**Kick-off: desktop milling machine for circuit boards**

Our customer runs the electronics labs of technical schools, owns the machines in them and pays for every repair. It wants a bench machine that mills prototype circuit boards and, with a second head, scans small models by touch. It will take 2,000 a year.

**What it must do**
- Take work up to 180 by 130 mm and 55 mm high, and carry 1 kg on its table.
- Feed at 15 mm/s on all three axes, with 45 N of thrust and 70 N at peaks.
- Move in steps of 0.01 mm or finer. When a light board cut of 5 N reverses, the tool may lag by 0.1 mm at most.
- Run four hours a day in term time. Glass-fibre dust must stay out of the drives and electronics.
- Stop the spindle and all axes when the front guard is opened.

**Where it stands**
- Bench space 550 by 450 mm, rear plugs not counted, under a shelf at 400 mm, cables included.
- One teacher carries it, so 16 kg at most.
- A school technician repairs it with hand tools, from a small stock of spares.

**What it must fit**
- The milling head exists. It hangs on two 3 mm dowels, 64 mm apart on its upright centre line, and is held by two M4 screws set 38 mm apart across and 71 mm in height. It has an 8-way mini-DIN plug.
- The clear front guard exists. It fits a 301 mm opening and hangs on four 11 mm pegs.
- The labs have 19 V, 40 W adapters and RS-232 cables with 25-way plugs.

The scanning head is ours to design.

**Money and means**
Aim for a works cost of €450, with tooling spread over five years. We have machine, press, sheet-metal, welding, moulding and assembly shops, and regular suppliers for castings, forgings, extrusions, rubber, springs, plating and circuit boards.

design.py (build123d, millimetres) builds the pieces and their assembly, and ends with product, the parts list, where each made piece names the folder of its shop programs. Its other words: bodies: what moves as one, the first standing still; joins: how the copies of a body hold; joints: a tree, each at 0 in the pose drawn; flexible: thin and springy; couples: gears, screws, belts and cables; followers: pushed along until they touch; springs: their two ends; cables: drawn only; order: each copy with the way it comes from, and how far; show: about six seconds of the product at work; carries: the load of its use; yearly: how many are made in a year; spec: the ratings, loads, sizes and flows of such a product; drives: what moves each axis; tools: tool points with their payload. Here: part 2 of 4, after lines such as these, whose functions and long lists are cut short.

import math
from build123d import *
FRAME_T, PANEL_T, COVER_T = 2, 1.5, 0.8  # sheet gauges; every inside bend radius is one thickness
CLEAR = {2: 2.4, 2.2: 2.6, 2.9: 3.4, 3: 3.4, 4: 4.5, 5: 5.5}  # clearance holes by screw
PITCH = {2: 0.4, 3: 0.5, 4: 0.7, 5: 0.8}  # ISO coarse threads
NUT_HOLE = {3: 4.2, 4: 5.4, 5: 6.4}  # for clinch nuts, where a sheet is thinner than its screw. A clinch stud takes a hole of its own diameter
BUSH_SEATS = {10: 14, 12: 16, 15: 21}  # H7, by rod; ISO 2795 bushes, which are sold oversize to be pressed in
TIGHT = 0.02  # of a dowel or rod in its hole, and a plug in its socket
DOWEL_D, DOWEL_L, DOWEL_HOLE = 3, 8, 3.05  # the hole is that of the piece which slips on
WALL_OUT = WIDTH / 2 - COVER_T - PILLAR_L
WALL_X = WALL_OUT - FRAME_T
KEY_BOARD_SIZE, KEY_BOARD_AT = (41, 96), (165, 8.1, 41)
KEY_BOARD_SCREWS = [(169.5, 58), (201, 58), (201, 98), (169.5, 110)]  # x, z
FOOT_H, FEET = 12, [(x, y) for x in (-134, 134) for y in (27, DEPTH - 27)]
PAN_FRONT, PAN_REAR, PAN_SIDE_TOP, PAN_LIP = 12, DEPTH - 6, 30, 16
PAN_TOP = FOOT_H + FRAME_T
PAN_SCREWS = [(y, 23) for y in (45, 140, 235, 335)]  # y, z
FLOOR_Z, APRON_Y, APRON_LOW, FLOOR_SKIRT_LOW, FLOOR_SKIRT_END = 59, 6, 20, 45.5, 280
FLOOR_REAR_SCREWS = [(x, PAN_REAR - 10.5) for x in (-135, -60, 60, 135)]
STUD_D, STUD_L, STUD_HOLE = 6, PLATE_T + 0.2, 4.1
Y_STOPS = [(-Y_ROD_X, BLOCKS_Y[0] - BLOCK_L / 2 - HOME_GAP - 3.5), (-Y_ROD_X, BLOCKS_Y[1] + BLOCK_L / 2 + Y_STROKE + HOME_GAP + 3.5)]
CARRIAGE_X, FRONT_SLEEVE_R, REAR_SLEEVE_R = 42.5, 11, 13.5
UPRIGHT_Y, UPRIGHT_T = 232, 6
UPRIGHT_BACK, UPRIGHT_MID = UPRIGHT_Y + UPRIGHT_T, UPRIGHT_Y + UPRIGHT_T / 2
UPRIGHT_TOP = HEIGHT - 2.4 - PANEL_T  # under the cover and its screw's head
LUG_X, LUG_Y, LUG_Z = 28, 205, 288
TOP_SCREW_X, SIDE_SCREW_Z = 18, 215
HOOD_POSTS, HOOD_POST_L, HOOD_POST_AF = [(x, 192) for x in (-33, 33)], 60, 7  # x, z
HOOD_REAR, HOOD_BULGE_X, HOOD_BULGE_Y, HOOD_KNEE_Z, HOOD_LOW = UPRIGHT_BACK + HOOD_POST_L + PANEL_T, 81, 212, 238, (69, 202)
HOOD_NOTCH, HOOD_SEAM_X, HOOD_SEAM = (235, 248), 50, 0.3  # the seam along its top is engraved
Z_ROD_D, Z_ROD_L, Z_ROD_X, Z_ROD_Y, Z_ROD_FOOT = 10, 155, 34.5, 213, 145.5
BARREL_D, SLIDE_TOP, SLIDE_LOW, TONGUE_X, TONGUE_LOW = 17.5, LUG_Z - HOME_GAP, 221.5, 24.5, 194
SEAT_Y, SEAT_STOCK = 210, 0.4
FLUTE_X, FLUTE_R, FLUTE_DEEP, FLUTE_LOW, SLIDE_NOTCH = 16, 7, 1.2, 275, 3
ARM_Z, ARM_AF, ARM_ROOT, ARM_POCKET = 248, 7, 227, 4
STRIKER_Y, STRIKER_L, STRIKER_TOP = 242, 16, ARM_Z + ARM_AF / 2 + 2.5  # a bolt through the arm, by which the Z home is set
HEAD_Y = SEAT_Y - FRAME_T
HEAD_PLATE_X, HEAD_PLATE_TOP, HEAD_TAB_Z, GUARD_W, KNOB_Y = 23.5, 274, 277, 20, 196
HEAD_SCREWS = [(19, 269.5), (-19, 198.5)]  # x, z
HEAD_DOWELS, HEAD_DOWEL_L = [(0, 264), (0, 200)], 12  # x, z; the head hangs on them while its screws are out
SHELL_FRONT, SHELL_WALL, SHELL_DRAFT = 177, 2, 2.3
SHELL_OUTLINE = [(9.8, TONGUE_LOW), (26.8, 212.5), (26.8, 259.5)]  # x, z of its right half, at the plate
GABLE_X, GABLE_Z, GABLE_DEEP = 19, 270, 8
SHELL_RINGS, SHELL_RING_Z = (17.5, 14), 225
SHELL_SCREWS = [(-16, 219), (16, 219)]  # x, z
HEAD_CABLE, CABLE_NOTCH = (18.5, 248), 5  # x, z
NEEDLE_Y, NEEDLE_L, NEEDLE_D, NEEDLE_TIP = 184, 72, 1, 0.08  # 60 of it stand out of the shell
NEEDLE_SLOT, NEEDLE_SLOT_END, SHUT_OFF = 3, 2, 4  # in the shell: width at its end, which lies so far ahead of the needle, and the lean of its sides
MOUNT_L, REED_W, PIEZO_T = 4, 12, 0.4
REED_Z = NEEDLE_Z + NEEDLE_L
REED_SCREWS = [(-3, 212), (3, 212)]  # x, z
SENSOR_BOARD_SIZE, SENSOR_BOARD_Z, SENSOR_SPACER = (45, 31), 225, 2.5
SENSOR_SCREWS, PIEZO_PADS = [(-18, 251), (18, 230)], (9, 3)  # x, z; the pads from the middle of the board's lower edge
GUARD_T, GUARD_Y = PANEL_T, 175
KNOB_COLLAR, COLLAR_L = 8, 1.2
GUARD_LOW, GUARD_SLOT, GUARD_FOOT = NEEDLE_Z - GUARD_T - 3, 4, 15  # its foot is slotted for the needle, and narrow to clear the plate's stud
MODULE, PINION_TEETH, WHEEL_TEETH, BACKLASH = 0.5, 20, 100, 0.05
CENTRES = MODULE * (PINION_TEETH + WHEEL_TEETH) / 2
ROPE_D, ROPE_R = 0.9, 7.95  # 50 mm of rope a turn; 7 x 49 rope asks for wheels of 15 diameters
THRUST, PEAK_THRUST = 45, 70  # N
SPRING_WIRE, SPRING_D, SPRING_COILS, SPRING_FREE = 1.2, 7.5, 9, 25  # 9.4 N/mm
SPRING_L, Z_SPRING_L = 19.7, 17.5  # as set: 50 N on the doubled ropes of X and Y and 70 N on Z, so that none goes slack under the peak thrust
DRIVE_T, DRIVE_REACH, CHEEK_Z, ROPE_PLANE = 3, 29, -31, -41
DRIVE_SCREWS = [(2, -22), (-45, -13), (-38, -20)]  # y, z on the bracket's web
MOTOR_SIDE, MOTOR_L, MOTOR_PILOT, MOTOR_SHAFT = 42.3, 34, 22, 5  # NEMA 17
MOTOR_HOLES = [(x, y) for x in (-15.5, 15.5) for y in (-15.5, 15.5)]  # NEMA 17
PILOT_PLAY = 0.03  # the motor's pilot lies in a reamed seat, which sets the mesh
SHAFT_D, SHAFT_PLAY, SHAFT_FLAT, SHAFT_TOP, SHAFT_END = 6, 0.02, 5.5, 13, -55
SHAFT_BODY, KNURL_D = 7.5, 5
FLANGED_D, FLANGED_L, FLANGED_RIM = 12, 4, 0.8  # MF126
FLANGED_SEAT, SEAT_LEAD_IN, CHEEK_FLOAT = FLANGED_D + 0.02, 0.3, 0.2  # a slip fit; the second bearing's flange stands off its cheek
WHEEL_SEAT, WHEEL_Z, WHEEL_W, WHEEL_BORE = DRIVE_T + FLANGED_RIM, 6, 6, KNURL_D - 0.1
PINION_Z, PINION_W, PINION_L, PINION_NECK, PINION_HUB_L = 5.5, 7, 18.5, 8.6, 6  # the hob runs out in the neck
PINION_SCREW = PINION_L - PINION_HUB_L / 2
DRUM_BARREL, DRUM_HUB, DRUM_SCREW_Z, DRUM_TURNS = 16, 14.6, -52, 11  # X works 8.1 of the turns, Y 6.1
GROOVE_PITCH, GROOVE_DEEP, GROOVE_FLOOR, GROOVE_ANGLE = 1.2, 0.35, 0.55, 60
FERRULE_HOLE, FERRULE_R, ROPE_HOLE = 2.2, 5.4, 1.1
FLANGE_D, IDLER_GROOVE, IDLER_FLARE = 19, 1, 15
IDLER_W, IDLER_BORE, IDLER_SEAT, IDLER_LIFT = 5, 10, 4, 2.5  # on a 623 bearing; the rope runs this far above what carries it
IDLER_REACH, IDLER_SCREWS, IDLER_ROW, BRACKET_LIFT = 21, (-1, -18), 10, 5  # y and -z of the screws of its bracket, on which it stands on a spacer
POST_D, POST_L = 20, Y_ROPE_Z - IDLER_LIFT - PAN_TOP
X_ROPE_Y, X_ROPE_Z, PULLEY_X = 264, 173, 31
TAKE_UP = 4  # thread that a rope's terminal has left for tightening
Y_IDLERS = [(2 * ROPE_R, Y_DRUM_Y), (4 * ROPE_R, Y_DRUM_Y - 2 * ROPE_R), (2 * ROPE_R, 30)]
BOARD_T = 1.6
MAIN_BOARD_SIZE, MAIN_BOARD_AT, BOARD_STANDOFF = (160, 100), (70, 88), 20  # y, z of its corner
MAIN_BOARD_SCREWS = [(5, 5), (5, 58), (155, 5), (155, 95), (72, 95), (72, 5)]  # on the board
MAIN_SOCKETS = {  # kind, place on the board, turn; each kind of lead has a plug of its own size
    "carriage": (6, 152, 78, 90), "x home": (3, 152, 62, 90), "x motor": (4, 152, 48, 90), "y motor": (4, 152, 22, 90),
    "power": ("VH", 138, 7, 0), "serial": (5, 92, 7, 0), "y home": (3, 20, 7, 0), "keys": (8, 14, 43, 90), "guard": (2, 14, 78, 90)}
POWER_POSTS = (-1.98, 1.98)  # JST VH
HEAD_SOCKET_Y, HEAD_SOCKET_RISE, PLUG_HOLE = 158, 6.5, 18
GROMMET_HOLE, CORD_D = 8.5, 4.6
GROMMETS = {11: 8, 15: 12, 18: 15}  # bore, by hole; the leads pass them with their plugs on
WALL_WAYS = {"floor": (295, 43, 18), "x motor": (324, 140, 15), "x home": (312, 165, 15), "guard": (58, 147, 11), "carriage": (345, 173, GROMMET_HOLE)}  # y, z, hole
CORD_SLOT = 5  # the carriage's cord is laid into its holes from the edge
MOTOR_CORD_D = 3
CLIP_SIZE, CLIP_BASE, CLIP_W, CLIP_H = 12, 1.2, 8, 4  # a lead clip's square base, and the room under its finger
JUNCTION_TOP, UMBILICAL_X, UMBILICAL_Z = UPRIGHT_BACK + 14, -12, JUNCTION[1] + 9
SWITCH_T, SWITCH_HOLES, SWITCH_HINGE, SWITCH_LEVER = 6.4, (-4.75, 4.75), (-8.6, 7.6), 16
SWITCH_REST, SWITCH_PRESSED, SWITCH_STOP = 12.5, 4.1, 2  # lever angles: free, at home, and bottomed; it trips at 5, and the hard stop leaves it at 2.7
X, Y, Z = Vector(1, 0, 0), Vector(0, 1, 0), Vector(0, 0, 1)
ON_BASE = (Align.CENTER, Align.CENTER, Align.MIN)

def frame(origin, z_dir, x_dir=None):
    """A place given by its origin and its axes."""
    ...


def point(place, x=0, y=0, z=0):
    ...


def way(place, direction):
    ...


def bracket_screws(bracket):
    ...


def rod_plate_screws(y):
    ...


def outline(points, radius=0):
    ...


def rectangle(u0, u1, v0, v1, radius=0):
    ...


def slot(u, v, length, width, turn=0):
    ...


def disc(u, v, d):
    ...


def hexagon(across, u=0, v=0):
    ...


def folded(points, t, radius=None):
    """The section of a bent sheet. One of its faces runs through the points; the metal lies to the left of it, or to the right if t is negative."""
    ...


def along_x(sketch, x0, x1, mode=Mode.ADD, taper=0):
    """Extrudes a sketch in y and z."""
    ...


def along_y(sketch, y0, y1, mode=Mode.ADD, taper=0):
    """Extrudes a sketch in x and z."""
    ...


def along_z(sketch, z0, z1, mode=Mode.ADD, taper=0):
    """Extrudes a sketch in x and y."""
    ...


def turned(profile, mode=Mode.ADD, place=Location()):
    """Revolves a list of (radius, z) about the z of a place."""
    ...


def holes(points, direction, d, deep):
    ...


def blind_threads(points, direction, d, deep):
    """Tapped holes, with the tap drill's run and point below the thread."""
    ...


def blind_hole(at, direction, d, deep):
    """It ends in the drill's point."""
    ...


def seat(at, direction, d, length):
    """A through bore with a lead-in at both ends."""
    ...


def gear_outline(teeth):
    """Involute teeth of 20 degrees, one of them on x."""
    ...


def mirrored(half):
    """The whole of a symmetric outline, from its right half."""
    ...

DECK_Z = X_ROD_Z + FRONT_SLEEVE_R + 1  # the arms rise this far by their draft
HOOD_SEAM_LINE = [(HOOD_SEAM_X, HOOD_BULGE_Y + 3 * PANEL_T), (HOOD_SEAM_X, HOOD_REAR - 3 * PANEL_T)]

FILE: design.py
def make_carriage_cover():
    """Folded down on four sides from its top; the bulge on the right covers the Z gears. It lifts off the cord by a slot in its back."""
    t, bend = PANEL_T, 2 * PANEL_T
    top, left, right, edge = UPRIGHT_TOP + t, -CARRIAGE_X - t, HOOD_BULGE_X, CARRIAGE_X + t
    (low_x, low_z), rear, front, hem = HOOD_LOW, HOOD_REAR, HOOD_BULGE_Y, X_ROPE_Z + 7
    inset, wing_top, wing_end = bend + 1, top - bend - t, t + 0.4  # each bend stops short of its corners, which the walls close
    bulge = [(low_x, low_z), (right, HOOD_KNEE_Z), (right, wing_top), (right - inset, wing_top), (right - inset, top - bend)]
    with BuildPart() as cover:
        along_z(outline([(left + bend, LUG_Y), (-LUG_X, LUG_Y), (-LUG_X, UPRIGHT_Y), (LUG_X, UPRIGHT_Y), (LUG_X, LUG_Y), (CARRIAGE_X, LUG_Y), (CARRIAGE_X, front + inset),
                         (edge, front + inset), (edge, front + bend), (right - bend, front + bend), (right - bend, rear - bend), (left + bend, rear - bend)]), top - t, top)
        along_y(folded([(left + 2 * bend, top), (left, top), (left, hem)], t), UPRIGHT_Y - 3, rear - inset)
        along_x(outline([(UPRIGHT_Y - 3, wing_top), (UPRIGHT_Y - 3, DECK_Z + 3), (X_ROPE_Y - 6, DECK_Z + 3), (X_ROPE_Y - 6, hem), (rear - wing_end, hem), (rear - wing_end, wing_top)]), left, left + t)
        along_y(folded([(right, wing_top - t), (right, top), (right - 2 * bend, top)], t), front + inset, rear - inset)
        along_y(folded(bulge[:3], t), front + wing_end, rear - wing_end)
        along_x(folded([(rear, wing_top), (rear, top), (rear - 2 * bend, top)], t), left + inset, CARRIAGE_X - 2)  # short, so that the punch clears the front wall
        along_y(outline([(left + inset, top - bend), (left + inset, wing_top), (left, wing_top), (left, hem), (CARRIAGE_X, hem), (CARRIAGE_X, low_z)] + bulge), rear - t, rear)
        along_x(folded([(front + 2 * bend, top), (front, top), (front, wing_top)], t), edge, right - inset)
        along_y(outline([(edge, top - bend), (edge, low_z)] + bulge), front, front + t)
        along_y(rectangle(edge, edge + 2, *HOOD_NOTCH), front, front + t, Mode.SUBTRACT)
        along_y(rectangle(right - 3, right, HOOD_KNEE_Z - 4, HOOD_KNEE_Z), front, front + t, Mode.SUBTRACT)
        (x, y0), (_, y1) = HOOD_SEAM_LINE
        along_z(rectangle(x - HOOD_SEAM / 2, x + HOOD_SEAM / 2, y0, y1), top - HOOD_SEAM, top, Mode.SUBTRACT)
        holes([(TOP_SCREW_X, UPRIGHT_MID, top)], -Z, CLEAR[3], t)
        holes([(left, UPRIGHT_MID, SIDE_SCREW_Z)], X, CLEAR[4], t)  # across a bend, the holes are one size up
        holes([(x, rear, z) for x, z in HOOD_POSTS], -Y, CLEAR[5], t)
        holes([(UMBILICAL_X, rear, UMBILICAL_Z)], -Y, GROMMET_HOLE, t)
        along_y(rectangle(UMBILICAL_X - CORD_SLOT / 2, UMBILICAL_X + CORD_SLOT / 2, hem, UMBILICAL_Z), rear - t, rear, Mode.SUBTRACT)
    return cover.part


ARM_END, ARM_HOLE_Y = UPRIGHT_BACK + DRIVE_REACH - ROPE_R - 0.5, UPRIGHT_BACK + IDLER_REACH - ROPE_R
BOSS_END = Z_ROD_Y + 13


def slide_casting():
    """As die cast, parted through the axes of its barrels, with stock on the head's seat."""
    y, face, back = Z_ROD_Y, SEAT_Y - SEAT_STOCK, Z_ROD_Y + 3
    web = mirrored([(TONGUE_X, TONGUE_LOW), (TONGUE_X, SLIDE_LOW + 1), (Z_ROD_X - 4, SLIDE_LOW + 1), (Z_ROD_X - 4, SLIDE_TOP - 1), (TONGUE_X, SLIDE_TOP - 1), (TONGUE_X, SLIDE_TOP)])
    (rib_x, rib_top), (_, rib_low) = HEAD_SCREWS
    with BuildPart() as casting:
        along_y(outline(web), y, back, taper=2)
        for side in (-1, 1):  # ribs and bosses
            along_y(slot(side * rib_x, (rib_low + rib_top) / 2, rib_top - rib_low + 3, 3.2, 90), back, BOSS_END - 2, taper=2)
        along_y(disc(0, ARM_Z, 13), back, ARM_ROOT + ARM_POCKET, taper=2)
        fillet([edge for flat in casting.faces().filter_by(Plane.XZ) for wire in flat.inner_wires() for edge in wire.edges()], 0.8)
        for x, z in HEAD_SCREWS:
            along_y(disc(x, z, 8.5), back - 0.5, BOSS_END, taper=2)
        along_y(rectangle(-TONGUE_X, TONGUE_X, HEAD_DOWELS[0][1] - 4, SLIDE_TOP), y, face, taper=3)
        along_y(rectangle(-TONGUE_X, TONGUE_X, TONGUE_LOW, HEAD_DOWELS[1][1] + 4), y, face, taper=3)
        for side in (-1, 1):
            along_z(disc(side * Z_ROD_X, y, BARREL_D), SLIDE_LOW, SLIDE_TOP)
            along_y(rectangle(side * 14 - 10, side * 14 + 10, SLIDE_TOP - 3.4, SLIDE_TOP - 0.1), back - 0.5, UPRIGHT_Y - 2, taper=1.5)
            for end in (SLIDE_LOW, SLIDE_TOP):
                along_z(disc(side * Z_ROD_X, y, 13.4), end, (SLIDE_LOW + SLIDE_TOP) / 2, Mode.SUBTRACT, taper=1.6)
            along_z(disc(side * FLUTE_X, SEAT_Y + FLUTE_DEEP - FLUTE_R, 2 * FLUTE_R), FLUTE_LOW, SLIDE_TOP, Mode.SUBTRACT)
        for end in (face, back):
            along_y(rectangle(-SLIDE_NOTCH, SLIDE_NOTCH, SLIDE_TOP - SLIDE_NOTCH, SLIDE_TOP + 1), y, end, Mode.SUBTRACT, taper=-3)
        along_y(hexagon(ARM_AF + 0.1, 0, ARM_Z), ARM_ROOT, ARM_ROOT + ARM_POCKET, Mode.SUBTRACT, taper=-1.5)
        for (x, z), d in [(screw, 3.1) for screw in HEAD_SCREWS] + [((0, ARM_Z), 4.2)]:  # cored, for the drill to follow
            along_y(disc(x, z, d), ARM_ROOT, back, Mode.SUBTRACT, taper=1.5)
    return casting.part


def make_slide():
    with BuildPart() as slide:
        add(slide_casting())
        along_y(rectangle(-TONGUE_X, TONGUE_X, TONGUE_LOW, SLIDE_TOP), SEAT_Y - SEAT_STOCK, SEAT_Y, Mode.SUBTRACT)
        for side in (-1, 1):
            seat((side * Z_ROD_X, Z_ROD_Y, SLIDE_LOW), Z, BUSH_SEATS[Z_ROD_D], SLIDE_TOP - SLIDE_LOW)
        holes([(x, SEAT_Y, z) for x, z in HEAD_SCREWS], Y, 4, BOSS_END - SEAT_Y)
        holes([(0, SEAT_Y, ARM_Z)], Y, CLEAR[4], ARM_ROOT - SEAT_Y)
        holes([(x, SEAT_Y, z) for x, z in HEAD_DOWELS], Y, DOWEL_D - TIGHT, Z_ROD_Y + 3 - SEAT_Y)
    return slide.part


ARM_THREADS = [((0, ARM_ROOT, 0), Y, 4, 8), ((0, ARM_END, 0), -Y, 3, 5.8)]  # place, way, thread, depth


def make_rope_arm():
    """Hexagon bar, keyed in the slide's pocket. The Z rope pulls up on its end and down further in, which holds the slide to one side of its play"""
    with BuildPart() as arm:
        along_y(hexagon(ARM_AF), ARM_ROOT, ARM_END)
        for at, direction, d, deep in ARM_THREADS:
            blind_threads([at], direction, d, deep)
        holes([(0, STRIKER_Y, -ARM_AF / 2)], Z, 3, ARM_AF)
        holes([(0, ARM_HOLE_Y, -ARM_AF / 2)], Z, CLEAR[3], ARM_AF)
    return arm.part


# ---------------------------------------------------------------- Scanning head
def make_head_plate():
    t = FRAME_T
    with BuildPart() as plate:
        along_y(rectangle(-HEAD_PLATE_X, HEAD_PLATE_X, TONGUE_LOW, HEAD_PLATE_TOP, 4), HEAD_Y, SEAT_Y)
        along_y(rectangle(-GUARD_W / 2 - t, GUARD_W / 2 + t, HEAD_TAB_Z - 2.5 * t, HEAD_TAB_Z), HEAD_Y, SEAT_Y, Mode.SUBTRACT)  # bend relief
        along_x(folded([(SEAT_Y, HEAD_TAB_Z - 3 * t), (SEAT_Y, HEAD_TAB_Z), (KNOB_Y - 7, HEAD_TAB_Z)], t), -GUARD_W / 2, GUARD_W / 2)
        for spots, d in ((HEAD_SCREWS, CLEAR[4]), (HEAD_DOWELS[:1], DOWEL_HOLE), (SHELL_SCREWS, CLEAR[2.2]), (REED_SCREWS + SENSOR_SCREWS, 2)):
            holes([(x, HEAD_Y, z) for x, z in spots], Y, d, t)
        along_y(slot(*HEAD_DOWELS[1], 4.5, 3.2, 90), HEAD_Y, SEAT_Y, Mode.SUBTRACT)
        holes([(0, KNOB_Y, HEAD_TAB_Z)], -Z, NUT_HOLE[3], t)
    return plate.part


def shell_form(inset):
    """The head's shell as a solid, or the room inside it."""
    (x0, z0), (x1, z1), (_, z2) = SHELL_OUTLINE
    with BuildPart() as form:
        along_y(outline(mirrored([(x0 - 0.45 * inset, z0 + inset), (x1 - inset, z1 + 0.4 * inset), (x1 - inset, z2 - inset)])), HEAD_Y, SHELL_FRONT + inset, taper=SHELL_DRAFT)
        fillet([e for e in form.edges() if e.center().Y < HEAD_Y - 1], 0.6 if inset else 1.2)
        foot = z2 - 0.6 - 1.2 * inset
        along_y(outline(mirrored([(GABLE_X - inset, foot - 1), (GABLE_X - inset, foot), (3 - 0.3 * inset, GABLE_Z - inset)])), HEAD_Y, HEAD_Y - GABLE_DEEP + inset, taper=3)
    return form.part


def needle_slot_outline():
    """It widens toward the rim, so that the mould's halves shut on slanted faces"""
    end, half = NEEDLE_Y - NEEDLE_SLOT_END, NEEDLE_SLOT / 2
    return outline(mirrored([(half, end), (half + (HEAD_Y - end) * math.tan(math.radians(SHUT_OFF)), HEAD_Y)]))


def make_head_shell():
    with BuildPart() as shell:
        add(shell_form(0))
        add(shell_form(SHELL_WALL), mode=Mode.SUBTRACT)
        for x, z in SHELL_SCREWS:
            along_y(disc(x, z, 4.2), HEAD_Y, SHELL_FRONT + SHELL_WALL, taper=-0.5)
        holes([(x, HEAD_Y, z) for x, z in SHELL_SCREWS], -Y, 1.7, 7)
        holes([(HEAD_CABLE[0], SHELL_FRONT, HEAD_CABLE[1])], Y, 6.5, SHELL_WALL)
        x, z = HEAD_CABLE
        along_y(rectangle(x, x + 10, z - CABLE_NOTCH / 2, z + CABLE_NOTCH / 2), SHELL_FRONT, SHELL_FRONT + SHELL_WALL + 1, Mode.SUBTRACT)
        low = SHELL_OUTLINE[0][1]
        along_z(needle_slot_outline(), low - 1, low + 4, Mode.SUBTRACT)
        with BuildSketch(Plane.XZ.offset(-SHELL_FRONT)):
            with Locations((0, SHELL_RING_Z)):
                for r in SHELL_RINGS:
                    Circle(r + 0.5)
                    Circle(r - 0.5, mode=Mode.SUBTRACT)
        extrude(amount=-0.4, mode=Mode.SUBTRACT)
    return shell.part


def make_needle_guard():
    """The knob's collar lies in a keyhole. With the knob backed out three turns it slides off to the front, guided by the shank."""
    t, top = GUARD_T, HEAD_TAB_Z + GUARD_T
    with BuildPart() as guard:
        along_x(folded([(KNOB_Y + 9, top), (GUARD_Y + 10, top), (GUARD_Y, top - 10), (GUARD_Y, GUARD_LOW), (NEEDLE_Y + 5, GUARD_LOW)], t), -GUARD_W / 2, GUARD_W / 2)
        for y, width, z in ((KNOB_Y, CLEAR[3], HEAD_TAB_Z), (NEEDLE_Y, GUARD_SLOT, GUARD_LOW)):
            along_z(slot(0, y + 10, 20 + width, width, 90), z, z + t, Mode.SUBTRACT)
        holes([(0, KNOB_Y, HEAD_TAB_Z)], Z, KNOB_COLLAR + 0.4, t)
        heel = GUARD_Y + 2 * t + 0.5
        for side in (-1, 1):
            corners = [(GUARD_W / 2, heel), (GUARD_W / 2, NEEDLE_Y + 6), (GUARD_FOOT / 2, NEEDLE_Y + 6), (GUARD_FOOT / 2, heel + 2)]
            along_z(outline([(side * x, y) for x, y in corners[::side]]), GUARD_LOW, GUARD_LOW + t, Mode.SUBTRACT)
    return guard.part


def make_reed():
    """The tuned base: one piezo disc makes it ring, the other hears the needle touch"""
    with BuildPart() as reed:
        along_x(folded([(NEEDLE_Y - 3.5, REED_Z), (HEAD_Y, REED_Z), (HEAD_Y, REED_SCREWS[0][1] + 4)], COVER_T), -REED_W / 2, REED_W / 2)
        holes([(x, HEAD_Y, z) for x, z in REED_SCREWS], -Y, CLEAR[2], COVER_T)
        holes([(0, NEEDLE_Y, REED_Z)], Z, 2.6, COVER_T)
    return reed.part


MOUNT_PROFILE = [(0, -MOUNT_L), (2, -MOUNT_L), (2, 0), (1.25, 0), (1.25, 1.2), (0.95, 1.5), (0, 1.5)]


def make_stylus_mount():
    with BuildPart() as mount:
        turned(MOUNT_PROFILE)
        blind_hole((0, 0, -MOUNT_L), Z, NEEDLE_D + 0.05, MOUNT_L)
    return mount.part


# ---------------------------------------------------------------- Drive
def make_drive_bracket():
    """A channel: the large cheek carries the motor and one bearing, the small one the other."""
    t, web, back = DRIVE_T, -DRIVE_REACH, -CENTRES - MOTOR_SIDE / 2
    near = MOTOR_SIDE / 2 - CENTRES + 0.35
    with BuildPart() as bracket:
        along_y(folded([(web + 8, t), (web, t), (web, CHEEK_Z + 2 * t)], t), back, 12)
        along_y(folded([(web, CHEEK_Z + 8), (web, CHEEK_Z), (10, CHEEK_Z)], t), near, 12)
        along_z(outline([(web + 6, back), (MOTOR_SIDE / 2, back), (MOTOR_SIDE / 2, near), (8, 12), (web + 6, 12)]), 0, t)
        holes([(0, 0, CHEEK_Z)], Z, FLANGED_SEAT, t - CHEEK_Z)
        for face, inward in ((t, -Z), (CHEEK_Z, Z)):
            turned([(0, 0), (FLANGED_SEAT / 2 + SEAT_LEAD_IN, 0), (FLANGED_SEAT / 2, SEAT_LEAD_IN), (0, SEAT_LEAD_IN)], Mode.SUBTRACT, frame((0, 0, face), inward))
        holes([(0, -CENTRES, 0)], Z, MOTOR_PILOT, t)
        holes([(x, y - CENTRES, 0) for x, y in MOTOR_HOLES], Z, CLEAR[3], t)
        holes([(web, y, z) for y, z in DRIVE_SCREWS], X, 3, t)
    return bracket.part


PINION_TIP = MODULE * (PINION_TEETH + 2) / 2
PINION_PROFILE = [(0, 0), (PINION_TIP - 0.3, 0), (PINION_TIP, 0.3), (PINION_TIP, PINION_W), (PINION_NECK / 2, PINION_W), (PINION_NECK / 2, PINION_L - PINION_HUB_L),
                  (PINION_TIP, PINION_L - PINION_HUB_L), (PINION_TIP, PINION_L - 0.3), (PINION_TIP - 0.3, PINION_L), (0, PINION_L)]


def make_pinion():
    with BuildPart() as pinion:
        along_z(gear_outline(PINION_TEETH), 0, PINION_W)
        along_z(disc(0, 0, 2 * PINION_TIP + 1), PINION_W, PINION_L)
        turned(PINION_PROFILE, Mode.INTERSECT)
        seat((0, 0, 0), Z, MOTOR_SHAFT, PINION_L)
        holes([(0, 0, PINION_SCREW)], Y, 3, PINION_TIP)
    return pinion.part


def make_wheel():
    """Moulded: toothed rim, web, and a hub that is pressed on the shaft's knurl. A key reaches the motor's screws through the web."""
    rim, top, mid = MODULE * WHEEL_TEETH / 2 - 2.2, WHEEL_Z + WHEEL_W, WHEEL_Z + WHEEL_W / 2
    with BuildPart() as wheel:
        along_z(gear_outline(WHEEL_TEETH), WHEEL_Z, top)
        for face, floor in ((WHEEL_Z, mid - 1), (top, mid + 1)):
            along_z(disc(0, 0, 2 * rim), face, floor, Mode.SUBTRACT, taper=3)
        turned([(0, WHEEL_SEAT), (4.5, WHEEL_SEAT), (5.2, mid - 1), (5.2, mid + 1), (4.9, SHAFT_TOP), (0, SHAFT_TOP)])
        fillet([e for e in wheel.edges().filter_by(GeomType.CIRCLE) if e.is_closed and abs(abs(e.center().Z - mid) - 1) < 0.01], 0.4)
        seat((0, 0, WHEEL_SEAT), Z, WHEEL_BORE, SHAFT_TOP - WHEEL_SEAT)
        with PolarLocations(min(math.hypot(x, y - CENTRES) for x, y in MOTOR_HOLES), 4, 45):
            Cylinder(1.4, top, align=ON_BASE, mode=Mode.SUBTRACT)
    return wheel.part


SHAFT_R, SHAFT_SLIP_R, SHAFT_STEP, SHAFT_FLAT_END = SHAFT_D / 2, (SHAFT_D - SHAFT_PLAY) / 2, CHEEK_Z - FLANGED_RIM - CHEEK_FLOAT, DRUM_SCREW_Z + 3
SHOULDERS = (SHAFT_STEP + FLANGED_L, WHEEL_SEAT - FLANGED_L)
SHAFT_PROFILE = [(0, SHAFT_END), (SHAFT_R - 0.3, SHAFT_END), (SHAFT_SLIP_R, SHAFT_END + 0.3), (SHAFT_SLIP_R, SHAFT_STEP), (SHAFT_R, SHAFT_STEP),
                 (SHAFT_R, SHOULDERS[0]), (SHAFT_BODY / 2, SHOULDERS[0]), (SHAFT_BODY / 2, SHOULDERS[1]), (SHAFT_R, SHOULDERS[1]), (SHAFT_R, WHEEL_SEAT - 0.3),
                 (SHAFT_R - 0.3, WHEEL_SEAT), (KNURL_D / 2, WHEEL_SEAT), (KNURL_D / 2, SHAFT_TOP - 0.3), (KNURL_D / 2 - 0.3, SHAFT_TOP), (0, SHAFT_TOP)]


def make_drum_shaft():
    """Knurled for the wheel, a short k5 seat and a shoulder for each bearing, and a slip fit with a flat for the drum."""
    with BuildPart() as shaft:
        turned(SHAFT_PROFILE)
        along_z(rectangle(SHAFT_FLAT - SHAFT_R, SHAFT_D, -SHAFT_R, SHAFT_R), SHAFT_END, SHAFT_FLAT_END, Mode.SUBTRACT)
    return shaft.part


GROOVE_R, DRUM_TOP = ROPE_R - ROPE_D / 2, SHAFT_STEP
BARREL_R, BARREL_ENDS = GROOVE_R + GROOVE_DEEP, (ROPE_PLANE - DRUM_BARREL / 2, ROPE_PLANE + DRUM_BARREL / 2)
DRUM_ANCHORS = [(-BARREL_R, 0, ROPE_PLANE + k * DRUM_TURNS * GROOVE_PITCH / 2) for k in (-1, 1)]
GROOVE_START = DRUM_ANCHORS[0][2] - 2 * GROOVE_PITCH


def drum_profile():
    (low, high), hub = BARREL_ENDS, DRUM_HUB / 2
    return [(0, SHAFT_END), (hub - 0.3, SHAFT_END), (hub, SHAFT_END + 0.3), (hub, low), (BARREL_R, low), (BARREL_R, high), (4, high), (4, DRUM_TOP), (0, DRUM_TOP)]


def helix(section, turns, z):
    """A section in (radius, z), swept right-handed from the -x side at this height."""
    with BuildPart(mode=Mode.PRIVATE) as swept:
        sweep(Plane.XZ * section.face(), Edge.make_helix(GROOVE_PITCH, turns * GROOVE_PITCH, ROPE_R), is_frenet=True)
    return Location((0, 0, z), (0, 0, 180)) * swept.part


def make_drum():
    """Two ropes share its groove: one winds on as the other winds off. Each goes in at its end of the groove, to a ferrule in the long hole."""
    half = GROOVE_FLOOR / 2 + (GROOVE_DEEP + 0.1) * math.tan(math.radians(GROOVE_ANGLE / 2))
    turn = helix(outline([(GROOVE_R, -GROOVE_FLOOR / 2), (BARREL_R + 0.1, -half), (BARREL_R + 0.1, half), (GROOVE_R, GROOVE_FLOOR / 2)]), 1, GROOVE_START)
    with BuildPart() as drum:
        turned(drum_profile())
        for k in range(DRUM_TURNS + 4):
            add(Pos(0, 0, k * GROOVE_PITCH) * turn, mode=Mode.SUBTRACT)
        seat((0, 0, SHAFT_END), Z, SHAFT_D, DRUM_TOP - SHAFT_END)
        holes([(0, 0, DRUM_SCREW_Z)], X, 3, DRUM_HUB / 2)
        holes([(-FERRULE_R, 0, SHAFT_END)], Z, FERRULE_HOLE, DRUM_TOP - SHAFT_END)
        holes(DRUM_ANCHORS, X, ROPE_HOLE, BARREL_R - FERRULE_R)
    return drum.part


def make_rope_spring(length):
    return make_ring(SPRING_D - 2 * SPRING_WIRE, SPRING_D, length)


IDLER_HOLE = [(IDLER_BORE / 2 + 0.3, 0), (IDLER_BORE / 2 - 0.005, 0.3), (IDLER_BORE / 2 - 0.005, IDLER_SEAT), (4.25, IDLER_SEAT), (4.25, IDLER_W)]  # N7


def make_idler():
    """Its groove has a round bottom for the rope, and flared sides."""
    mid, flare = IDLER_SEAT / 2, math.radians(IDLER_FLARE)
    apex = GROOVE_R + IDLER_GROOVE / 2 * (1 - 1 / math.sin(flare))
    with BuildPart() as idler:
        Cylinder(FLANGE_D / 2, IDLER_W, align=ON_BASE)
        with BuildSketch(Plane.XZ) as groove:
            Polygon((apex, mid), *[(apex + 5, mid + k * 5 * math.tan(flare)) for k in (-1, 1)], align=None)
            fillet(groove.vertices().sort_by(Axis.X)[0], IDLER_GROOVE / 2)
        revolve(axis=Axis.Z, mode=Mode.SUBTRACT)
        turned([(0, 0), *IDLER_HOLE, (0, IDLER_W)], Mode.SUBTRACT)
    return idler.part


def make_idler_bracket():
    t, far, tip = FRAME_T, IDLER_SCREWS[1] - 7, IDLER_REACH + 6
    with BuildPart() as bracket:
        along_y(folded([(10, 0), (0, 0), (0, -IDLER_ROW - 5)], t), far, 6)
        along_z(outline([(10, far), (tip, -6), (tip, 6), (10, 6)]), -t, 0)
        holes(bracket_screws(Location()), X, CLEAR[3], t)
        holes([(IDLER_REACH, 0, 0)], -Z, NUT_HOLE[3], t)
    return bracket.part


POST_PROFILE = [(0, 0), (POST_D / 2 - 0.4, 0), (POST_D / 2, 0.4), (POST_D / 2, POST_L - 6.5), (3.5, POST_L), (0, POST_L)]


def make_idler_post():
    with BuildPart() as post:
        turned(POST_PROFILE)
        blind_threads([(0, 0, 0)], Z, 4, 8)
        blind_threads([(0, 0, POST_L)], -Z, 3, 7)
    return post.part


# ---------------------------------------------------------------- Boards
KEY_BOARD_HOLES = [(x - KEY_BOARD_AT[0], z - KEY_BOARD_AT[2]) for x, z in KEY_BOARD_SCREWS]
SENSOR_BOARD_HOLES = [(x + SENSOR_BOARD_SIZE[0] / 2, z - SENSOR_BOARD_Z) for x, z in SENSOR_SCREWS]


def board(size, screws, d):
    with BuildPart() as bare:
        along_z(rectangle(0, size[0], 0, size[1]), 0, BOARD_T)
        holes([(u, v, 0) for u, v in screws], Z, d, BOARD_T)
    return bare.part


def make_main_board():
    _, u, v, _ = MAIN_SOCKETS["power"]
    with BuildPart() as bare:
        add(board(MAIN_BOARD_SIZE, MAIN_BOARD_SCREWS, 3.2))
        holes([(u + x, v, 0) for x in POWER_POSTS], Z, 1.7, BOARD_T)
    return bare.part


def make_key_board():
    return board(KEY_BOARD_SIZE, KEY_BOARD_HOLES, 2.7)


def make_sensor_board():
    return board(SENSOR_BOARD_SIZE, SENSOR_BOARD_HOLES, 2.2)


# ---------------------------------------------------------------- Bought parts
PAN_HEADS = {2: (4, 1.6), 2.2: (4.2, 1.8), 2.9: (5.5, 2.4), 3: (5.6, 2.4), 4: (8, 3.1), 5: (9.5, 3.7)}  # ISO 7045, and tapping screws


def shank(d, length, tip=0.12):
    return [(0, -length), (d * (0.38 if tip < 0.5 else 0.1), -length), (d / 2, tip * d - length), (d / 2, 0)]


def make_pan_screw(d, length):
    across, high = PAN_HEADS[d]
    with BuildPart() as screw:
        turned(shank(d, length, 0.12 if d in PITCH else 0.8) + [(across / 2, 0), (across / 2, 0.45 * high), (0.43 * across, 0.8 * high), (0.29 * across, high), (0, high)])
        for turn in (0, 90):
            with Locations(Location((0, 0, high), (0, 0, turn))):
                Box(0.5 * across, 0.12 * across, high, mode=Mode.SUBTRACT)
    return screw.part

def make_button_screw(d, length):
    """ISO 7380."""
    across, high = 1.9 * d, 0.55 * d
    with BuildPart() as screw:
        turned(shank(d, length) + [(across / 2, 0), (across / 2, 0.15 * high), (0.45 * across, 0.4 * high), (0.2 * across, high), (0, high)])
        along_z(hexagon(d / 2 + 0.5), high, 0.35 * high, Mode.SUBTRACT)
    return screw.part


def make_clinch_nut(d, across, high):
    """Its body stands on z = 0, and its shank lies in the sheet."""
    with BuildPart() as nut:
        turned([(d / 2, -0.9), (NUT_HOLE[d] / 2, -0.9), (NUT_HOLE[d] / 2, 0), (across / 2, 0), (across / 2, high), (d / 2, high)])
    return nut.part


def make_clinch_stud(d, length):
    """It ends flush with the sheet's far face, at z = 0."""
    with BuildPart() as stud:
        turned([(r, -z) for r, z in shank(d, length)] + [(0, 0)])
    return stud.part


def make_cap_screw():
    """ISO 4762 M4 x 15."""
    with BuildPart() as screw:
        turned(shank(4, 15) + [(3.5, 0), (3.5, 3.6), (3.15, 4), (0, 4)])
        along_z(hexagon(3), 4, 1.8, Mode.SUBTRACT)
    return screw.part


def make_hexagon_bolt(length):
    """ISO 4017 M3."""
    with BuildPart() as bolt:
        turned(shank(3, length) + [(0, 0)])
        along_z(hexagon(5.5), 0, 2)
    return bolt.part


def make_countersunk_screw():
    """ISO 10642 M3 x 10."""
    with BuildPart() as screw:
        turned(shank(3, 10)[:-1] + [(1.5, -1.86), (3.36, 0), (0, 0)])
        along_z(hexagon(2), 0, -1.3, Mode.SUBTRACT)
    return screw.part


def make_set_screw(length):
    """ISO 4026 M3."""
    with BuildPart() as screw:
        turned(shank(3, length) + [(0, 0)])
        along_z(hexagon(1.5), 0, -0.39 * length, Mode.SUBTRACT)
    return screw.part


def make_thumb_screw(length):
    """z = 0 is the face of the collar under its head."""
    r = KNOB_COLLAR / 2
    with BuildPart() as screw:
        turned(shank(3, length) + [(r, 0), (r, COLLAR_L), (6.5, COLLAR_L), (6.5, 7.7), (5.7, 8.5), (3, 8.5), (3, 6), (0, 6)])
        with PolarLocations(8.2, 16):
            with Locations((0, 0, COLLAR_L)):
                Cylinder(1.95, 8, align=ON_BASE, mode=Mode.SUBTRACT)
    return screw.part


def make_stud():
    """A low-head shoulder screw."""
    with BuildPart() as stud:
        turned(shank(4, 6) + [(STUD_D / 2, 0), (STUD_D / 2, STUD_L), (4.75, STUD_L), (4.75, STUD_L + 1.4), (3, STUD_L + 2.6), (0, STUD_L + 2.6)])
        along_z(hexagon(2.5), STUD_L + 2.6, STUD_L + 0.8, Mode.SUBTRACT)
    return stud.part


def make_ring(bore, outside, length, edge=0):
    """A washer, spacer, bush or stop ring."""
    with BuildPart() as ring:
        Cylinder(outside / 2, length, align=ON_BASE)
        if bore:
            Cylinder(bore / 2, length, align=ON_BASE, mode=Mode.SUBTRACT)
        if edge:
            chamfer(ring.edges().filter_by(GeomType.CIRCLE), edge)
    return ring.part


def make_nut(d, across, high):
    with BuildPart() as nut:
        along_z(hexagon(across), 0, high)
        holes([(0, 0, 0)], Z, d, high)
    return nut.part


STANDOFF_THREAD = 9


def make_standoff(d, across, length, stud=0):
    """Hexagonal, with a thread in its top, and below either a stud or a second thread."""
    with BuildPart() as standoff:
        along_z(hexagon(across), 0, length)
        if stud:
            turned(shank(d, stud) + [(0, 0)])
        else:
            holes([(0, 0, 0)], Z, d, STANDOFF_THREAD)
        holes([(0, 0, length)], -Z, d, STANDOFF_THREAD)
    return standoff.part


def make_outer_ring(inner, outside, width, rim=0):
    """With its shields, which lie 0.3 below the faces."""
    r, land = outside / 2, outside / 2 - 0.9
    flange = [(r, width - rim), (r + rim, width - rim), (r + rim, width)] if rim else [(r, width)]
    with BuildPart() as ring:
        turned([(inner / 2 + 0.05, 0.3), (land, 0.3), (land, 0), (r, 0), *flange, (land, width), (land, width - 0.3), (inner / 2 + 0.05, width - 0.3)])
    return ring.part


def motor_block(top, tall):
    with BuildPart() as block:
        with Locations((0, 0, top - tall / 2)):
            Box(MOTOR_SIDE, MOTOR_SIDE, tall)
        chamfer(block.edges().filter_by(Axis.Z), 4.5)
    return block.part


def make_motor_caps():
    with BuildPart() as caps:
        add([motor_block(0, 8), motor_block(9 - MOTOR_L, 9)])
        r = (MOTOR_PILOT - PILOT_PLAY) / 2
        turned([(0, 0), (r, 0), (r, 1.7), (r - 0.3, 2), (0, 2)])
        holes([(0, 0, 2)], -Z, MOTOR_SHAFT + 0.2, MOTOR_L)
        holes([(x, y, 0) for x, y in MOTOR_HOLES], -Z, 3, 4.5)
    return caps.part


def make_motor_stator():
    with BuildPart() as stator:
        add(motor_block(-8, MOTOR_L - 17))
        holes([(0, 0, 0)], -Z, 22.3, MOTOR_L)
    return stator.part


def make_motor_rotor():
    r = MOTOR_SHAFT / 2
    with BuildPart() as rotor:
        turned([(0, -31), (r, -31), (r, -24.5), (11, -24.5), (11, -8.5), (r, -8.5), (r, 23.7), (r - 0.3, 24), (0, 24)])
        along_z(rectangle(-r, r, r - 0.5, r), 9, 24, Mode.SUBTRACT)
    return rotor.part


def make_winding():
    """The turns of rope that lie on a drum."""
    with BuildPart() as winding:
        add(helix(disc(ROPE_R, 0, ROPE_D), DRUM_TURNS, DRUM_ANCHORS[0][2]))
    return winding.part


TERMINAL_L, TERMINAL_NOSE = 14, 7


def make_rope_terminal():
    """Crimped on the rope's end; z = 0 stands TAKE_UP proud of the face of the plate that it passes through."""
    with BuildPart() as terminal:
        turned(shank(3, TERMINAL_L - 3)[:-1] + [(1.5, 3), (1.1, 3), (1.1, TERMINAL_NOSE), (0, TERMINAL_NOSE)])
    return terminal.part


SPRUNG_NOSE, SPRUNG_THREAD = 5, 35


def make_spring_terminal():
    """The same, long enough for a spring; z = 0 is its nose."""
    with BuildPart() as terminal:
        turned(shank(3, SPRUNG_NOSE + SPRUNG_THREAD)[:-1] + [(1.5, -SPRUNG_NOSE), (1.1, -SPRUNG_NOSE), (1.1, 0), (0, 0)])
    return terminal.part


EYE_L = 8


def make_rope_eye():
    with BuildPart() as eye:
        Cylinder(3.2, 0.5, align=ON_BASE)
        along_z(rectangle(-1, 1, 0, EYE_L), 0, 0.5)
        along_y(disc(0, 0.5, 1.9), 4.5, EYE_L)
        holes([(0, 0, 0)], Z, 3.2, 0.5)
    return eye.part


def make_switch_case():
    """It lies on z = 0, with its lever at +y and its three solder tags at -y."""
    with BuildPart() as case:
        along_z(rectangle(-9.9, 9.9, -2.9, 7.3, 0.4), 0, SWITCH_T)
        holes([(x, 0, 0) for x in SWITCH_HOLES], Z, 2.35, SWITCH_T)
        with Locations((*SWITCH_HINGE, SWITCH_T / 2)):
            Cylinder(0.65, 3.8, mode=Mode.SUBTRACT)
        with Locations(*[(x, -6.1, SWITCH_T / 2) for x in (-8, 0.8, 8)]):
            Box(0.5, 6.4, 3.2)
    return case.part


def make_switch_lever():
    """About its hinge."""
    with BuildPart() as lever:
        Cylinder(0.6, 3.6)
        with Locations((SWITCH_LEVER / 2, 0, 0)):
            Box(SWITCH_LEVER, 0.3, 3.6)
    return lever.part


PLUG_TOP = 10


def make_socket(ways):
    """JST XH, upright, with the slot that keys its plug."""
    half = 1.25 * (ways - 1) + 2.45
    with BuildPart() as socket:
        along_z(rectangle(-half, half, -2.9, 2.9), 0, 7)
        along_z(rectangle(0.8 - half, half - 0.8, -2.1, 2.1), 2, 7, Mode.SUBTRACT)
        along_z(rectangle(-0.6, 0.6, 2, 2.9), 3, 7, Mode.SUBTRACT)
    return socket.part


def make_plug(ways):
    half = 1.25 * (ways - 1) + 1.65
    with BuildPart() as plug:
        along_z(rectangle(-half - TIGHT, half + TIGHT, -2.1 - TIGHT, 2.1 + TIGHT), 2, PLUG_TOP)
        along_z(rectangle(-0.5, 0.5, 2, 2.8), 3.2, PLUG_TOP)
    return plug.part


POWER_PLUG_TOP = 16.5


def make_power_socket():
    """JST VH, two ways, upright: a wafer with its posts and the wall of its lock."""
    with BuildPart() as socket:
        along_z(rectangle(-3.9, 3.9, -3.7, 4.8), 0, 3.2)
        along_z(rectangle(-2.6, 2.6, -3.7, -2.1), 3.2, 9.4)
        for x in POWER_POSTS:
            along_z(rectangle(x - 0.57, x + 0.57, -0.57, 0.57), 3.2, 10.9)
    return socket.part


def make_power_plug():
    with BuildPart() as plug:
        along_z(rectangle(-3.9, 3.9, -2, 4.8), 3.2, POWER_PLUG_TOP)
        along_x(outline([(-2, 11), (-3.8, 11), (-3.8, 6), (-5.2, 6), (-5.2, 15), (-2, 13)]), -2, 2)
        for x in POWER_POSTS:
            along_z(rectangle(x - 0.57 + TIGHT, x + 0.57 - TIGHT, TIGHT - 0.57, 0.57 - TIGHT), 3.2, 11.5, Mode.SUBTRACT)
    return plug.part


def make_head_socket():
    """Mini-DIN 8, right angle; z = 0 is its mouth."""
    with BuildPart() as socket:
        along_z(rectangle(-7, 7, -HEAD_SOCKET_RISE, HEAD_SOCKET_RISE), -13, 0)
        holes([(0, 0, 0)], -Z, 9.5, 8)
    return socket.part


HEAD_PLUG_L = 53


def make_head_plug():
    ribs = [(5.6 - 0.22 * k - groove, 27 + 3 * k + z) for k in range(7) for groove, z in ((0.9, 0), (0.9, 1), (0, 1), (0, 3))]
    with BuildPart() as plug:
        turned([(0, -7), (4.75, -7), (4.75, 0), (6.5, 0), (6.5, 26), (6, 27), *ribs, (3.4, HEAD_PLUG_L), (0, HEAD_PLUG_L)])
    return plug.part


def make_serial_socket():
    """D-sub 25, female; its flange lies on z = 0."""
    with BuildPart() as socket:
        along_z(rectangle(-26.5, 26.5, -6.25, 6.25, 1), 0, 1)
        along_z(outline(mirrored([(18.2, -4), (19.6, 4)]), 2), 1, 6)
        along_z(outline(mirrored([(19.2, -5.35), (21.1, 5.35)]), 2.5), -9, 0)
        holes([(x, 0, 0) for x in (-23.5, 23.5)], Z, 3.1, 1)
        holes([(2.77 * (k - 6), 1.42, 6) for k in range(13)] + [(2.77 * (k - 5.5), -1.42, 6) for k in range(12)], -Z, 1.1, 3)
    return socket.part


def make_screwlock():
    """For the jackscrews of a D-sub plug: 4-40 UNC inside, and an M3 stud."""
    with BuildPart() as post:
        along_z(hexagon(4.75), 0, 5)
        turned(shank(3, 6) + [(0, 0)])
        holes([(0, 0, 5)], -Z, 2.85, 4)
    return post.part


def make_power_jack():
    with BuildPart() as jack:
        turned([(0, -14), (6, -14), (6, 0), (6.9, 0), (6.9, 1.5), (6.4, 2), (3.15, 2), (3.15, -8), (1.2, -8), (1.2, 1), (0, 1)])
        with Locations(*[(0, y, -16.25) for y in (-2, 2)]):
            Box(2.2, 0.4, 4.5)
    return jack.part


def make_junction():
    """A six-way connector with its plugs in, and a hole for its screw."""
    with BuildPart() as block:
        along_z(rectangle(-6, 6, -14, 14, 1), 0, 5)
        for y in (-9, 9):
            along_z(rectangle(-6, 6, y - 5, y + 5, 1), 5, 14)
        holes([(0, 0, 0)], Z, CLEAR[3], 5)
    return block.part


def make_key_switch():
    with BuildPart() as switch:
        Box(6, 6, 3.6, align=ON_BASE)
        Cylinder(1.75, 7, align=ON_BASE)
    return switch.part


def make_lamp():
    with BuildPart() as lamp:
        turned([(0, 0), (1.9, 0), (1.9, 2.5), (1.5, 2.5), (1.5, 5.6), (1.1, 6.5), (0, 6.9)])
    return lamp.part


def make_grommet(hole, bore, panel=FRAME_T, lip=1.2):
    """z = 0 is the outer face of the panel."""
    r, rim, t = hole / 2, hole / 2 + lip, 1.2
    with BuildPart() as grommet:
        turned([(bore / 2, t), (rim - t / 2, t), (rim, 0), (r, 0), (r, -panel), (rim, -panel), (rim - t / 2, -panel - t), (bore / 2, -panel - t)])
    return grommet.part


def make_guard_stop():
    """A tapped nylon spacer."""
    with BuildPart() as stop:
        turned([(1.5, 0), (3, 0), (3, 6.4), (2.4, 7), (1.5, 7)])
    return stop.part


def make_cable_tie(d):
    """Drawn tight round a cord that runs along z."""
    with BuildPart() as tie:
        along_z(disc(0, 0, d + 2), 1, 3.5)
        along_z(rectangle(d / 2 + 0.3, d / 2 + 3.9, -2.25, 2.25, 0.5), 0, 4.5)
        holes([(0, 0, 0)], Z, d, 4.5)
    return tie.part


POST_LEAD_RISE = (HOOD_POST_AF + MOTOR_CORD_D) / 2


def make_post_tie():
    """Drawn tight round a cover post that runs along z, and the lead that lies on its flat."""
    flat = HOOD_POST_AF / 2
    with BuildPart() as tie:
        along_z(hexagon(HOOD_POST_AF + 2), 1, 3.5)
        along_z(disc(0, -POST_LEAD_RISE, MOTOR_CORD_D + 2), 1, 3.5)
        along_z(rectangle(-2.25, 2.25, flat + 0.3, flat + 3.9, 0.5), 0, 4.5)
        along_z(hexagon(HOOD_POST_AF), 0, 4.5, Mode.SUBTRACT)
        along_z(slot(0, -flat, 2 * MOTOR_CORD_D, MOTOR_CORD_D, 90), 0, 4.5, Mode.SUBTRACT)
    return tie.part


def make_lead_clip():
    """It sticks on z = 0. The leads run along y, and are pushed in from +x under its springy finger."""
    half = CLIP_SIZE / 2
    with BuildPart() as clip:
        along_y(rectangle(-CLIP_W / 2 - 1, CLIP_W / 2 + 1, 0, CLIP_BASE + CLIP_H + 1, 2), -half / 2, half / 2)
        along_y(rectangle(-CLIP_W / 2, CLIP_W / 2, CLIP_BASE, CLIP_BASE + CLIP_H, 1), -half, half, Mode.SUBTRACT)
        along_y(rectangle(0, half, CLIP_BASE, CLIP_BASE + 1), -half, half, Mode.SUBTRACT)
        along_z(rectangle(-half, half, -half, half, 1), 0, CLIP_BASE)
    return clip.part


FOOT_SEAT = 3.4


def make_foot():
    with BuildPart() as foot:
        turned([(2.65, 0), (12.5, 0), (10.7, 1.2 - FOOT_H), (9.5, -FOOT_H), (5.5, -FOOT_H), (5.5, -FOOT_SEAT), (2.65, -FOOT_SEAT)])
    return foot.part


def make_needle():
    r = NEEDLE_D / 2
    with BuildPart() as needle:
        turned([(0, 0), (NEEDLE_TIP, 0), (r, 10), (r, NEEDLE_L), (0, NEEDLE_L)])
    return needle.part


def make_hex_key():
    """ISO 2936, 3 mm, for the head's screws. It lies on a flat."""
    with BuildPart() as key:
        with BuildLine(Plane.XY.offset(1.5)) as axis:
            FilletPolyline((-18, 0), (60, 0), (60, 20), radius=4.5)
        sweep(Plane.YZ.offset(-18) * hexagon(3, 0, 1.5).face(), axis.wire())
    return key.part


def make_cutter():
    with BuildPart() as cutter:
        turned([(0, -19), (1.5875, -19), (1.5875, 11), (0.4, 16), (0.4, 19), (0, 19)])
    return cutter.part


SPOIL_SIZE, SPOIL_FRONT, BLANK_SIZE, BLANK_AT = (200, 153, 5), 30, (152, 102, 1.6), (-7, 48)
BLANK_POCKETS = [(-74, -60, 3, 15), (-58, -8, 3, 18)]  # where it has been milled


def make_slab(size, *pockets):
    with BuildPart() as slab:
        Box(*size, align=(Align.CENTER, Align.MIN, Align.MIN))
        for pocket in pockets:
            along_z(rectangle(*pocket, 0.4), size[2] - 0.5, size[2], Mode.SUBTRACT)
    return slab.part


# ---------------------------------------------------------------- Where each copy stands, and the order of assembly
PLACES, BODIES = {}, {"frame": []}
JOINS, JOINTS, COUPLES, FOLLOWERS, DRIVES, SPRINGS, DRUMS = [], [], [], [], [], [], {}


def copy(piece, place, body):
    """Notes one more copy of a piece, and gives its name."""
    PLACES.setdefault(piece, []).append(place)
    name = f"{piece}-{len(PLACES[piece])}"
    BODIES.setdefault(body, []).append(name)
    return name


def numbers(vector):
    return [round(v, 4) for v in vector]


class Bench:
    """A list of assembly steps. Its places and ways are given in the axes of base."""

    def __init__(self, body, base=Location(), steps=None):
        self.body, self.base, self.steps = body, base, [] if steps is None else steps

    def at(self, place, body=None):
        return Bench(body or self.body, self.base * place, self.steps)

    def copy(self, piece, place=Location(), body=None):
        return copy(piece, self.base * place, body or self.body)

    def step(self, names, direction, travel):
        self.steps.append({"put": names, "from": numbers(way(self.base, direction)), "travel": travel} if self.steps else {"put": names})

    def put(self, piece, places, direction, travel=30, body=None, join=None):
        names = [self.copy(piece, place, body) for place in (places if isinstance(places, list) else [places])]
        self.step(names, direction, travel)
        JOINS.extend([name, *join] for name in names if join)
        return names[0]

    def fasten(self, piece, points, direction, body=None, join=None):
        """Screws, nuts, washers and the like, which come in along their own axis."""
        return self.put(piece, [frame(p, direction) for p in points], direction, 25, body, join)

    def clinch(self, d, points, direction, sheet):
        """Clinch nuts, pressed into the face of a sheet that looks along direction."""
        self.put(f"Clinch nut M{d}", [frame(p, direction) for p in points], direction, 8, join=(sheet, "press"))  # nuts and studs go in before the sheet is coated

    def studs(self, d, points, direction, sheet):
        """Clinch studs, pressed through a sheet from the face that stays flush."""
        self.put(f"Clinch stud M{d}", [frame(p, direction) for p in points], -direction, 15, join=(sheet, "press"))

    def group(self, name, bench, direction, travel):
        self.steps.append({"group": name, "steps": bench.steps})
        self.step(["@" + name], direction, travel)

    def and_from(self, *moves):
        """The last step's way goes on by these moves, in the product's axes."""
        step = self.steps[-1]
        step["path"] = [numbers(Vector(step.pop("from")) * step.pop("travel")), *[numbers(move) for move in moves]]

    def hinge(self, name, at=Vector(), **more):
        JOINTS.append({"name": name, "type": "hinge", "on": self.body, "moves": name, "at": numbers(point(self.base, *at)), "axis": numbers(way(self.base, Z)), **more})


def drive_unit(axis, body, base, ratio):
    """Motor, gears and drum on their bracket. The drum turns ratio degrees for each mm of the axis. The set screws take thread lock."""
    bench, drum, rotor = Bench(body, base), f"{axis} drum", f"{axis} motor"
    bracket = bench.put("Drive bracket", Location(), Z)
    motor = Pos(0, -CENTRES)
    shaft = motor * Rot(0, 0, 180 + 180 / PINION_TEETH)  # a gap of the pinion faces a tooth of the wheel
    parts = [bench.copy("Motor caps", motor), bench.copy("Motor stator", motor), bench.copy("Motor rotor", shaft, rotor)]
    bench.step(parts, -Z, 60)
    bench.fasten("Button screw M3x6", [(x, y - CENTRES, DRIVE_T) for x, y in MOTOR_HOLES], Z)
    axle = Bench(body, base)
    spindle = axle.put("Drum shaft", Location(), Z, body=drum)

    def bearing(on, place, side):
        """Pressed by its inner ring up to the shaft's shoulder. Its outer ring slips into the cheek, with retaining compound."""
        outer, inner = on.copy("Drum bearing outer", place), on.copy("Drum bearing inner", place, drum)
        on.step([outer, inner], side, 30)
        JOINS.extend([[outer, bracket, "glue"], [inner, spindle, "press"]])

    bearing(axle, Pos(0, 0, SHOULDERS[1]), Z)
    wheel = axle.put("Wheel", Location(), Z, 15, drum, (spindle, "press"))
    bench.group(f"{axis} axle", axle, Z, 60)
    bearing(bench, frame((0, 0, SHOULDERS[0]), -Z), -Z)
    DRUMS[axis] = bench.put("Drum", Location(), -Z, 25, drum), base
    bench.fasten("Set screw M3x4", [(SHAFT_FLAT - SHAFT_R + 4, 0, DRUM_SCREW_Z)], X, drum)
    pinion = bench.at(shaft, rotor).put("Pinion", Pos(0, 0, PINION_Z), Z, 25)
    bench.at(shaft, rotor).fasten("Set screw M3x4", [(0, MOTOR_SHAFT / 2 - 0.5 + 4, PINION_Z + PINION_SCREW)], Y)
    bench.hinge(drum)
    bench.hinge(rotor, Vector(0, -CENTRES, 0))
    COUPLES.append({"follows": drum, "drive": axis, "ratio": ratio, "cable": True})
    COUPLES.append({"follows": rotor, "drive": drum, "ratio": -WHEEL_TEETH / PINION_TEETH, "between": [pinion, wheel]})
    DRIVES.append({"joint": axis, "by": parts[1:], "rated": THRUST, "peak": PEAK_THRUST, "speed": 15})  # at its set current each stalls at 100 to 120 N
    return bench


def reeve(bench, axis):
    """The ropes hang from their terminals until now: they are laid on their wheels, made fast in the drum and wound on, and the spring is set."""
    barrel, base = DRUMS[axis]
    winding = copy("Rope winding", base, f"{axis} drum")
    bench.steps.append({"put": [winding], "in_place": "wound"})
    JOINS.append([winding, barrel, "tie"])


def idler(bench, place, name, axis, ratio, lift=IDLER_LIFT):
    """An idler with its bearing, on a screw with thread lock; the place is the face that carries it."""
    bench, under = bench.at(place), lift - IDLER_SEAT / 2
    spacer, screw = ("Washer M3", "Screw M3x10") if lift == IDLER_LIFT else ("Idler spacer", "Screw M3x12")
    bench.fasten(spacer, [(0, 0, 0)], Z)
    wheel, seated = Bench(bench.body, bench.base), Pos(0, 0, under)
    sheave = wheel.put("Idler", seated, Z, body=name)
    rings = [wheel.copy("Idler bearing outer", seated, name), wheel.copy("Idler bearing inner", seated)]
    wheel.step(rings, -Z, 10)
    JOINS.append([rings[0], sheave, "press"])
    bench.group(name, wheel, Z, 8)
    bench.fasten(screw, [(0, 0, under + IDLER_SEAT)], Z)
    bench.hinge(name, Vector(0, 0, lift))
    COUPLES.append({"follows": name, "drive": axis, "ratio": ratio, "cable": True})


def return_idler(body, base, axis, ratio):
    bench = Bench(body, base)
    bench.clinch(3, [(IDLER_REACH, 0, -FRAME_T)], -Z, bench.put("Idler bracket", Location(), Z))
    idler(bench, Pos(IDLER_REACH, 0), f"{axis} idler", axis, ratio, BRACKET_LIFT)
    return bench


def home_switch(bench, place, name, striker, sheet=0, side=1):
    """A switch on its face, or for side = -1 on its back, with its lever held down by the striker. Behind a sheet its screws have nuts."""
    bench, hinge, head = bench.at(place), Vector(*SWITCH_HINGE, SWITCH_T / 2), SWITCH_T * (side > 0)
    lever = bench.copy("Switch lever", Location(hinge, (0, 0, SWITCH_PRESSED)), name)
    bench.step([bench.copy("Switch"), lever], side * Z, 10)
    bench.fasten("Screw M2x12" if sheet == FRAME_T else "Screw M2x10", [(x, 0, head) for x in SWITCH_HOLES], side * Z)
    for piece, depth in (("Washer M2", 0), ("Nut M2", 0.3)) if sheet else ():
        bench.fasten(piece, [(x, 0, head - side * (SWITCH_T + sheet + depth)) for x in SWITCH_HOLES], -side * Z)
    bench.hinge(name, hinge, range=[SWITCH_STOP - SWITCH_PRESSED, SWITCH_REST - SWITCH_PRESSED])
    FOLLOWERS.append({"joint": name, "between": [lever, striker], "toward": 1})


def rope_terminal(bench, at, direction):
    """A threaded end through a plate, with a nut on each side: the one behind the plate takes up the rope, the other locks it."""
    bench = bench.at(frame(at, direction))
    bench.put("Rope terminal", Pos(0, 0, TAKE_UP), Z, 14)
    bench.fasten("Nut M3", [(0, 0, 0)], Z)
    bench.put("Nut M3", frame((0, 0, -FRAME_T), -Z), -Z, 11 - TAKE_UP)


def sprung_terminal(bench, at, direction, plate, proud=SPRUNG_NOSE, spring="Rope spring", length=SPRING_L):
    """A rope's other end slides in its plate. A nut sets the spring behind the plate to its length, and a second locks it."""
    bench, travel = bench.at(frame(at, direction)), SPRUNG_NOSE + SPRUNG_THREAD
    bench.put("Spring terminal", Pos(0, 0, proud), Z, travel)
    z = -plate
    for piece, thick in (("Washer M3", 0.5), (spring, length), ("Washer M3", 0.5), ("Nut M3", 2.4), ("Nut M3", 2.4)):
        name = bench.put(piece, frame((0, 0, z), -Z), -Z, travel - proud + z)
        if piece == spring:
            SPRINGS.append({"copy": name, **{end: [bench.body, numbers(point(bench.base, z=z - k))] for end, k in (("from", 0), ("to", length))}})
        z -= thick


def cable_tie(bench, at, along, head):
    """Behind a grommet, it takes a pull on the cord."""
    bench.steps.append({"put": [bench.copy("Cable tie", frame(at, along, head))], "in_place": "tied"})


def grommets(bench, side, names, plate):
    """They come threaded on their leads."""
    for y, z, hole in [WALL_WAYS[name] for name in names]:
        bench.fasten(f"Grommet {hole}" if hole in GROMMETS else "Grommet", [(side * WALL_OUT, y, z)], side * X, join=(plate, "snap"))


def connector(bench, ways, place, on):
    pieces = ("Power socket", "Power plug") if ways == "VH" else (f"Socket {ways}-way", f"Plug {ways}-way")
    socket = bench.at(place).put(pieces[0], Location(), Z, 10, join=(on, "solder"))
    return bench.at(place).put(pieces[1], Location(), Z, 10, join=(socket, "press"))  # held by its lock


TURN = math.degrees(1 / ROPE_R)  # of a drum or idler, for 1 mm of rope
line = Bench("frame")

# The pan, the Y idlers and the table
pan = line.put("Base pan", Location(), Z)
line.clinch(5, [(x, y, PAN_TOP) for x, y in FEET], Z, pan)
for side in (1, -1):
    line.clinch(4, [(side * (WALL_X - FRAME_T), y, z) for y, z in PAN_SCREWS], -side * X, pan)
line.clinch(3, [(x, y, FLOOR_Z - PANEL_T - FRAME_T) for x, y in FLOOR_REAR_SCREWS], -Z, pan)
line.clinch(3, rod_plate_screws(PAN_REAR - FRAME_T), -Y, pan)
line.put("Foot", [Pos(x, y, FOOT_H) for x, y in FEET], -Z)
line.fasten("Screw M5x8", [(x, y, FOOT_H - FOOT_SEAT) for x, y in FEET], -Z)
line.fasten("Idler post", [(x, y, PAN_TOP) for x, y in Y_IDLERS], Z)
line.put("Stop post", [Pos(x, y, PAN_TOP) for x, y in Y_STOPS], Z)
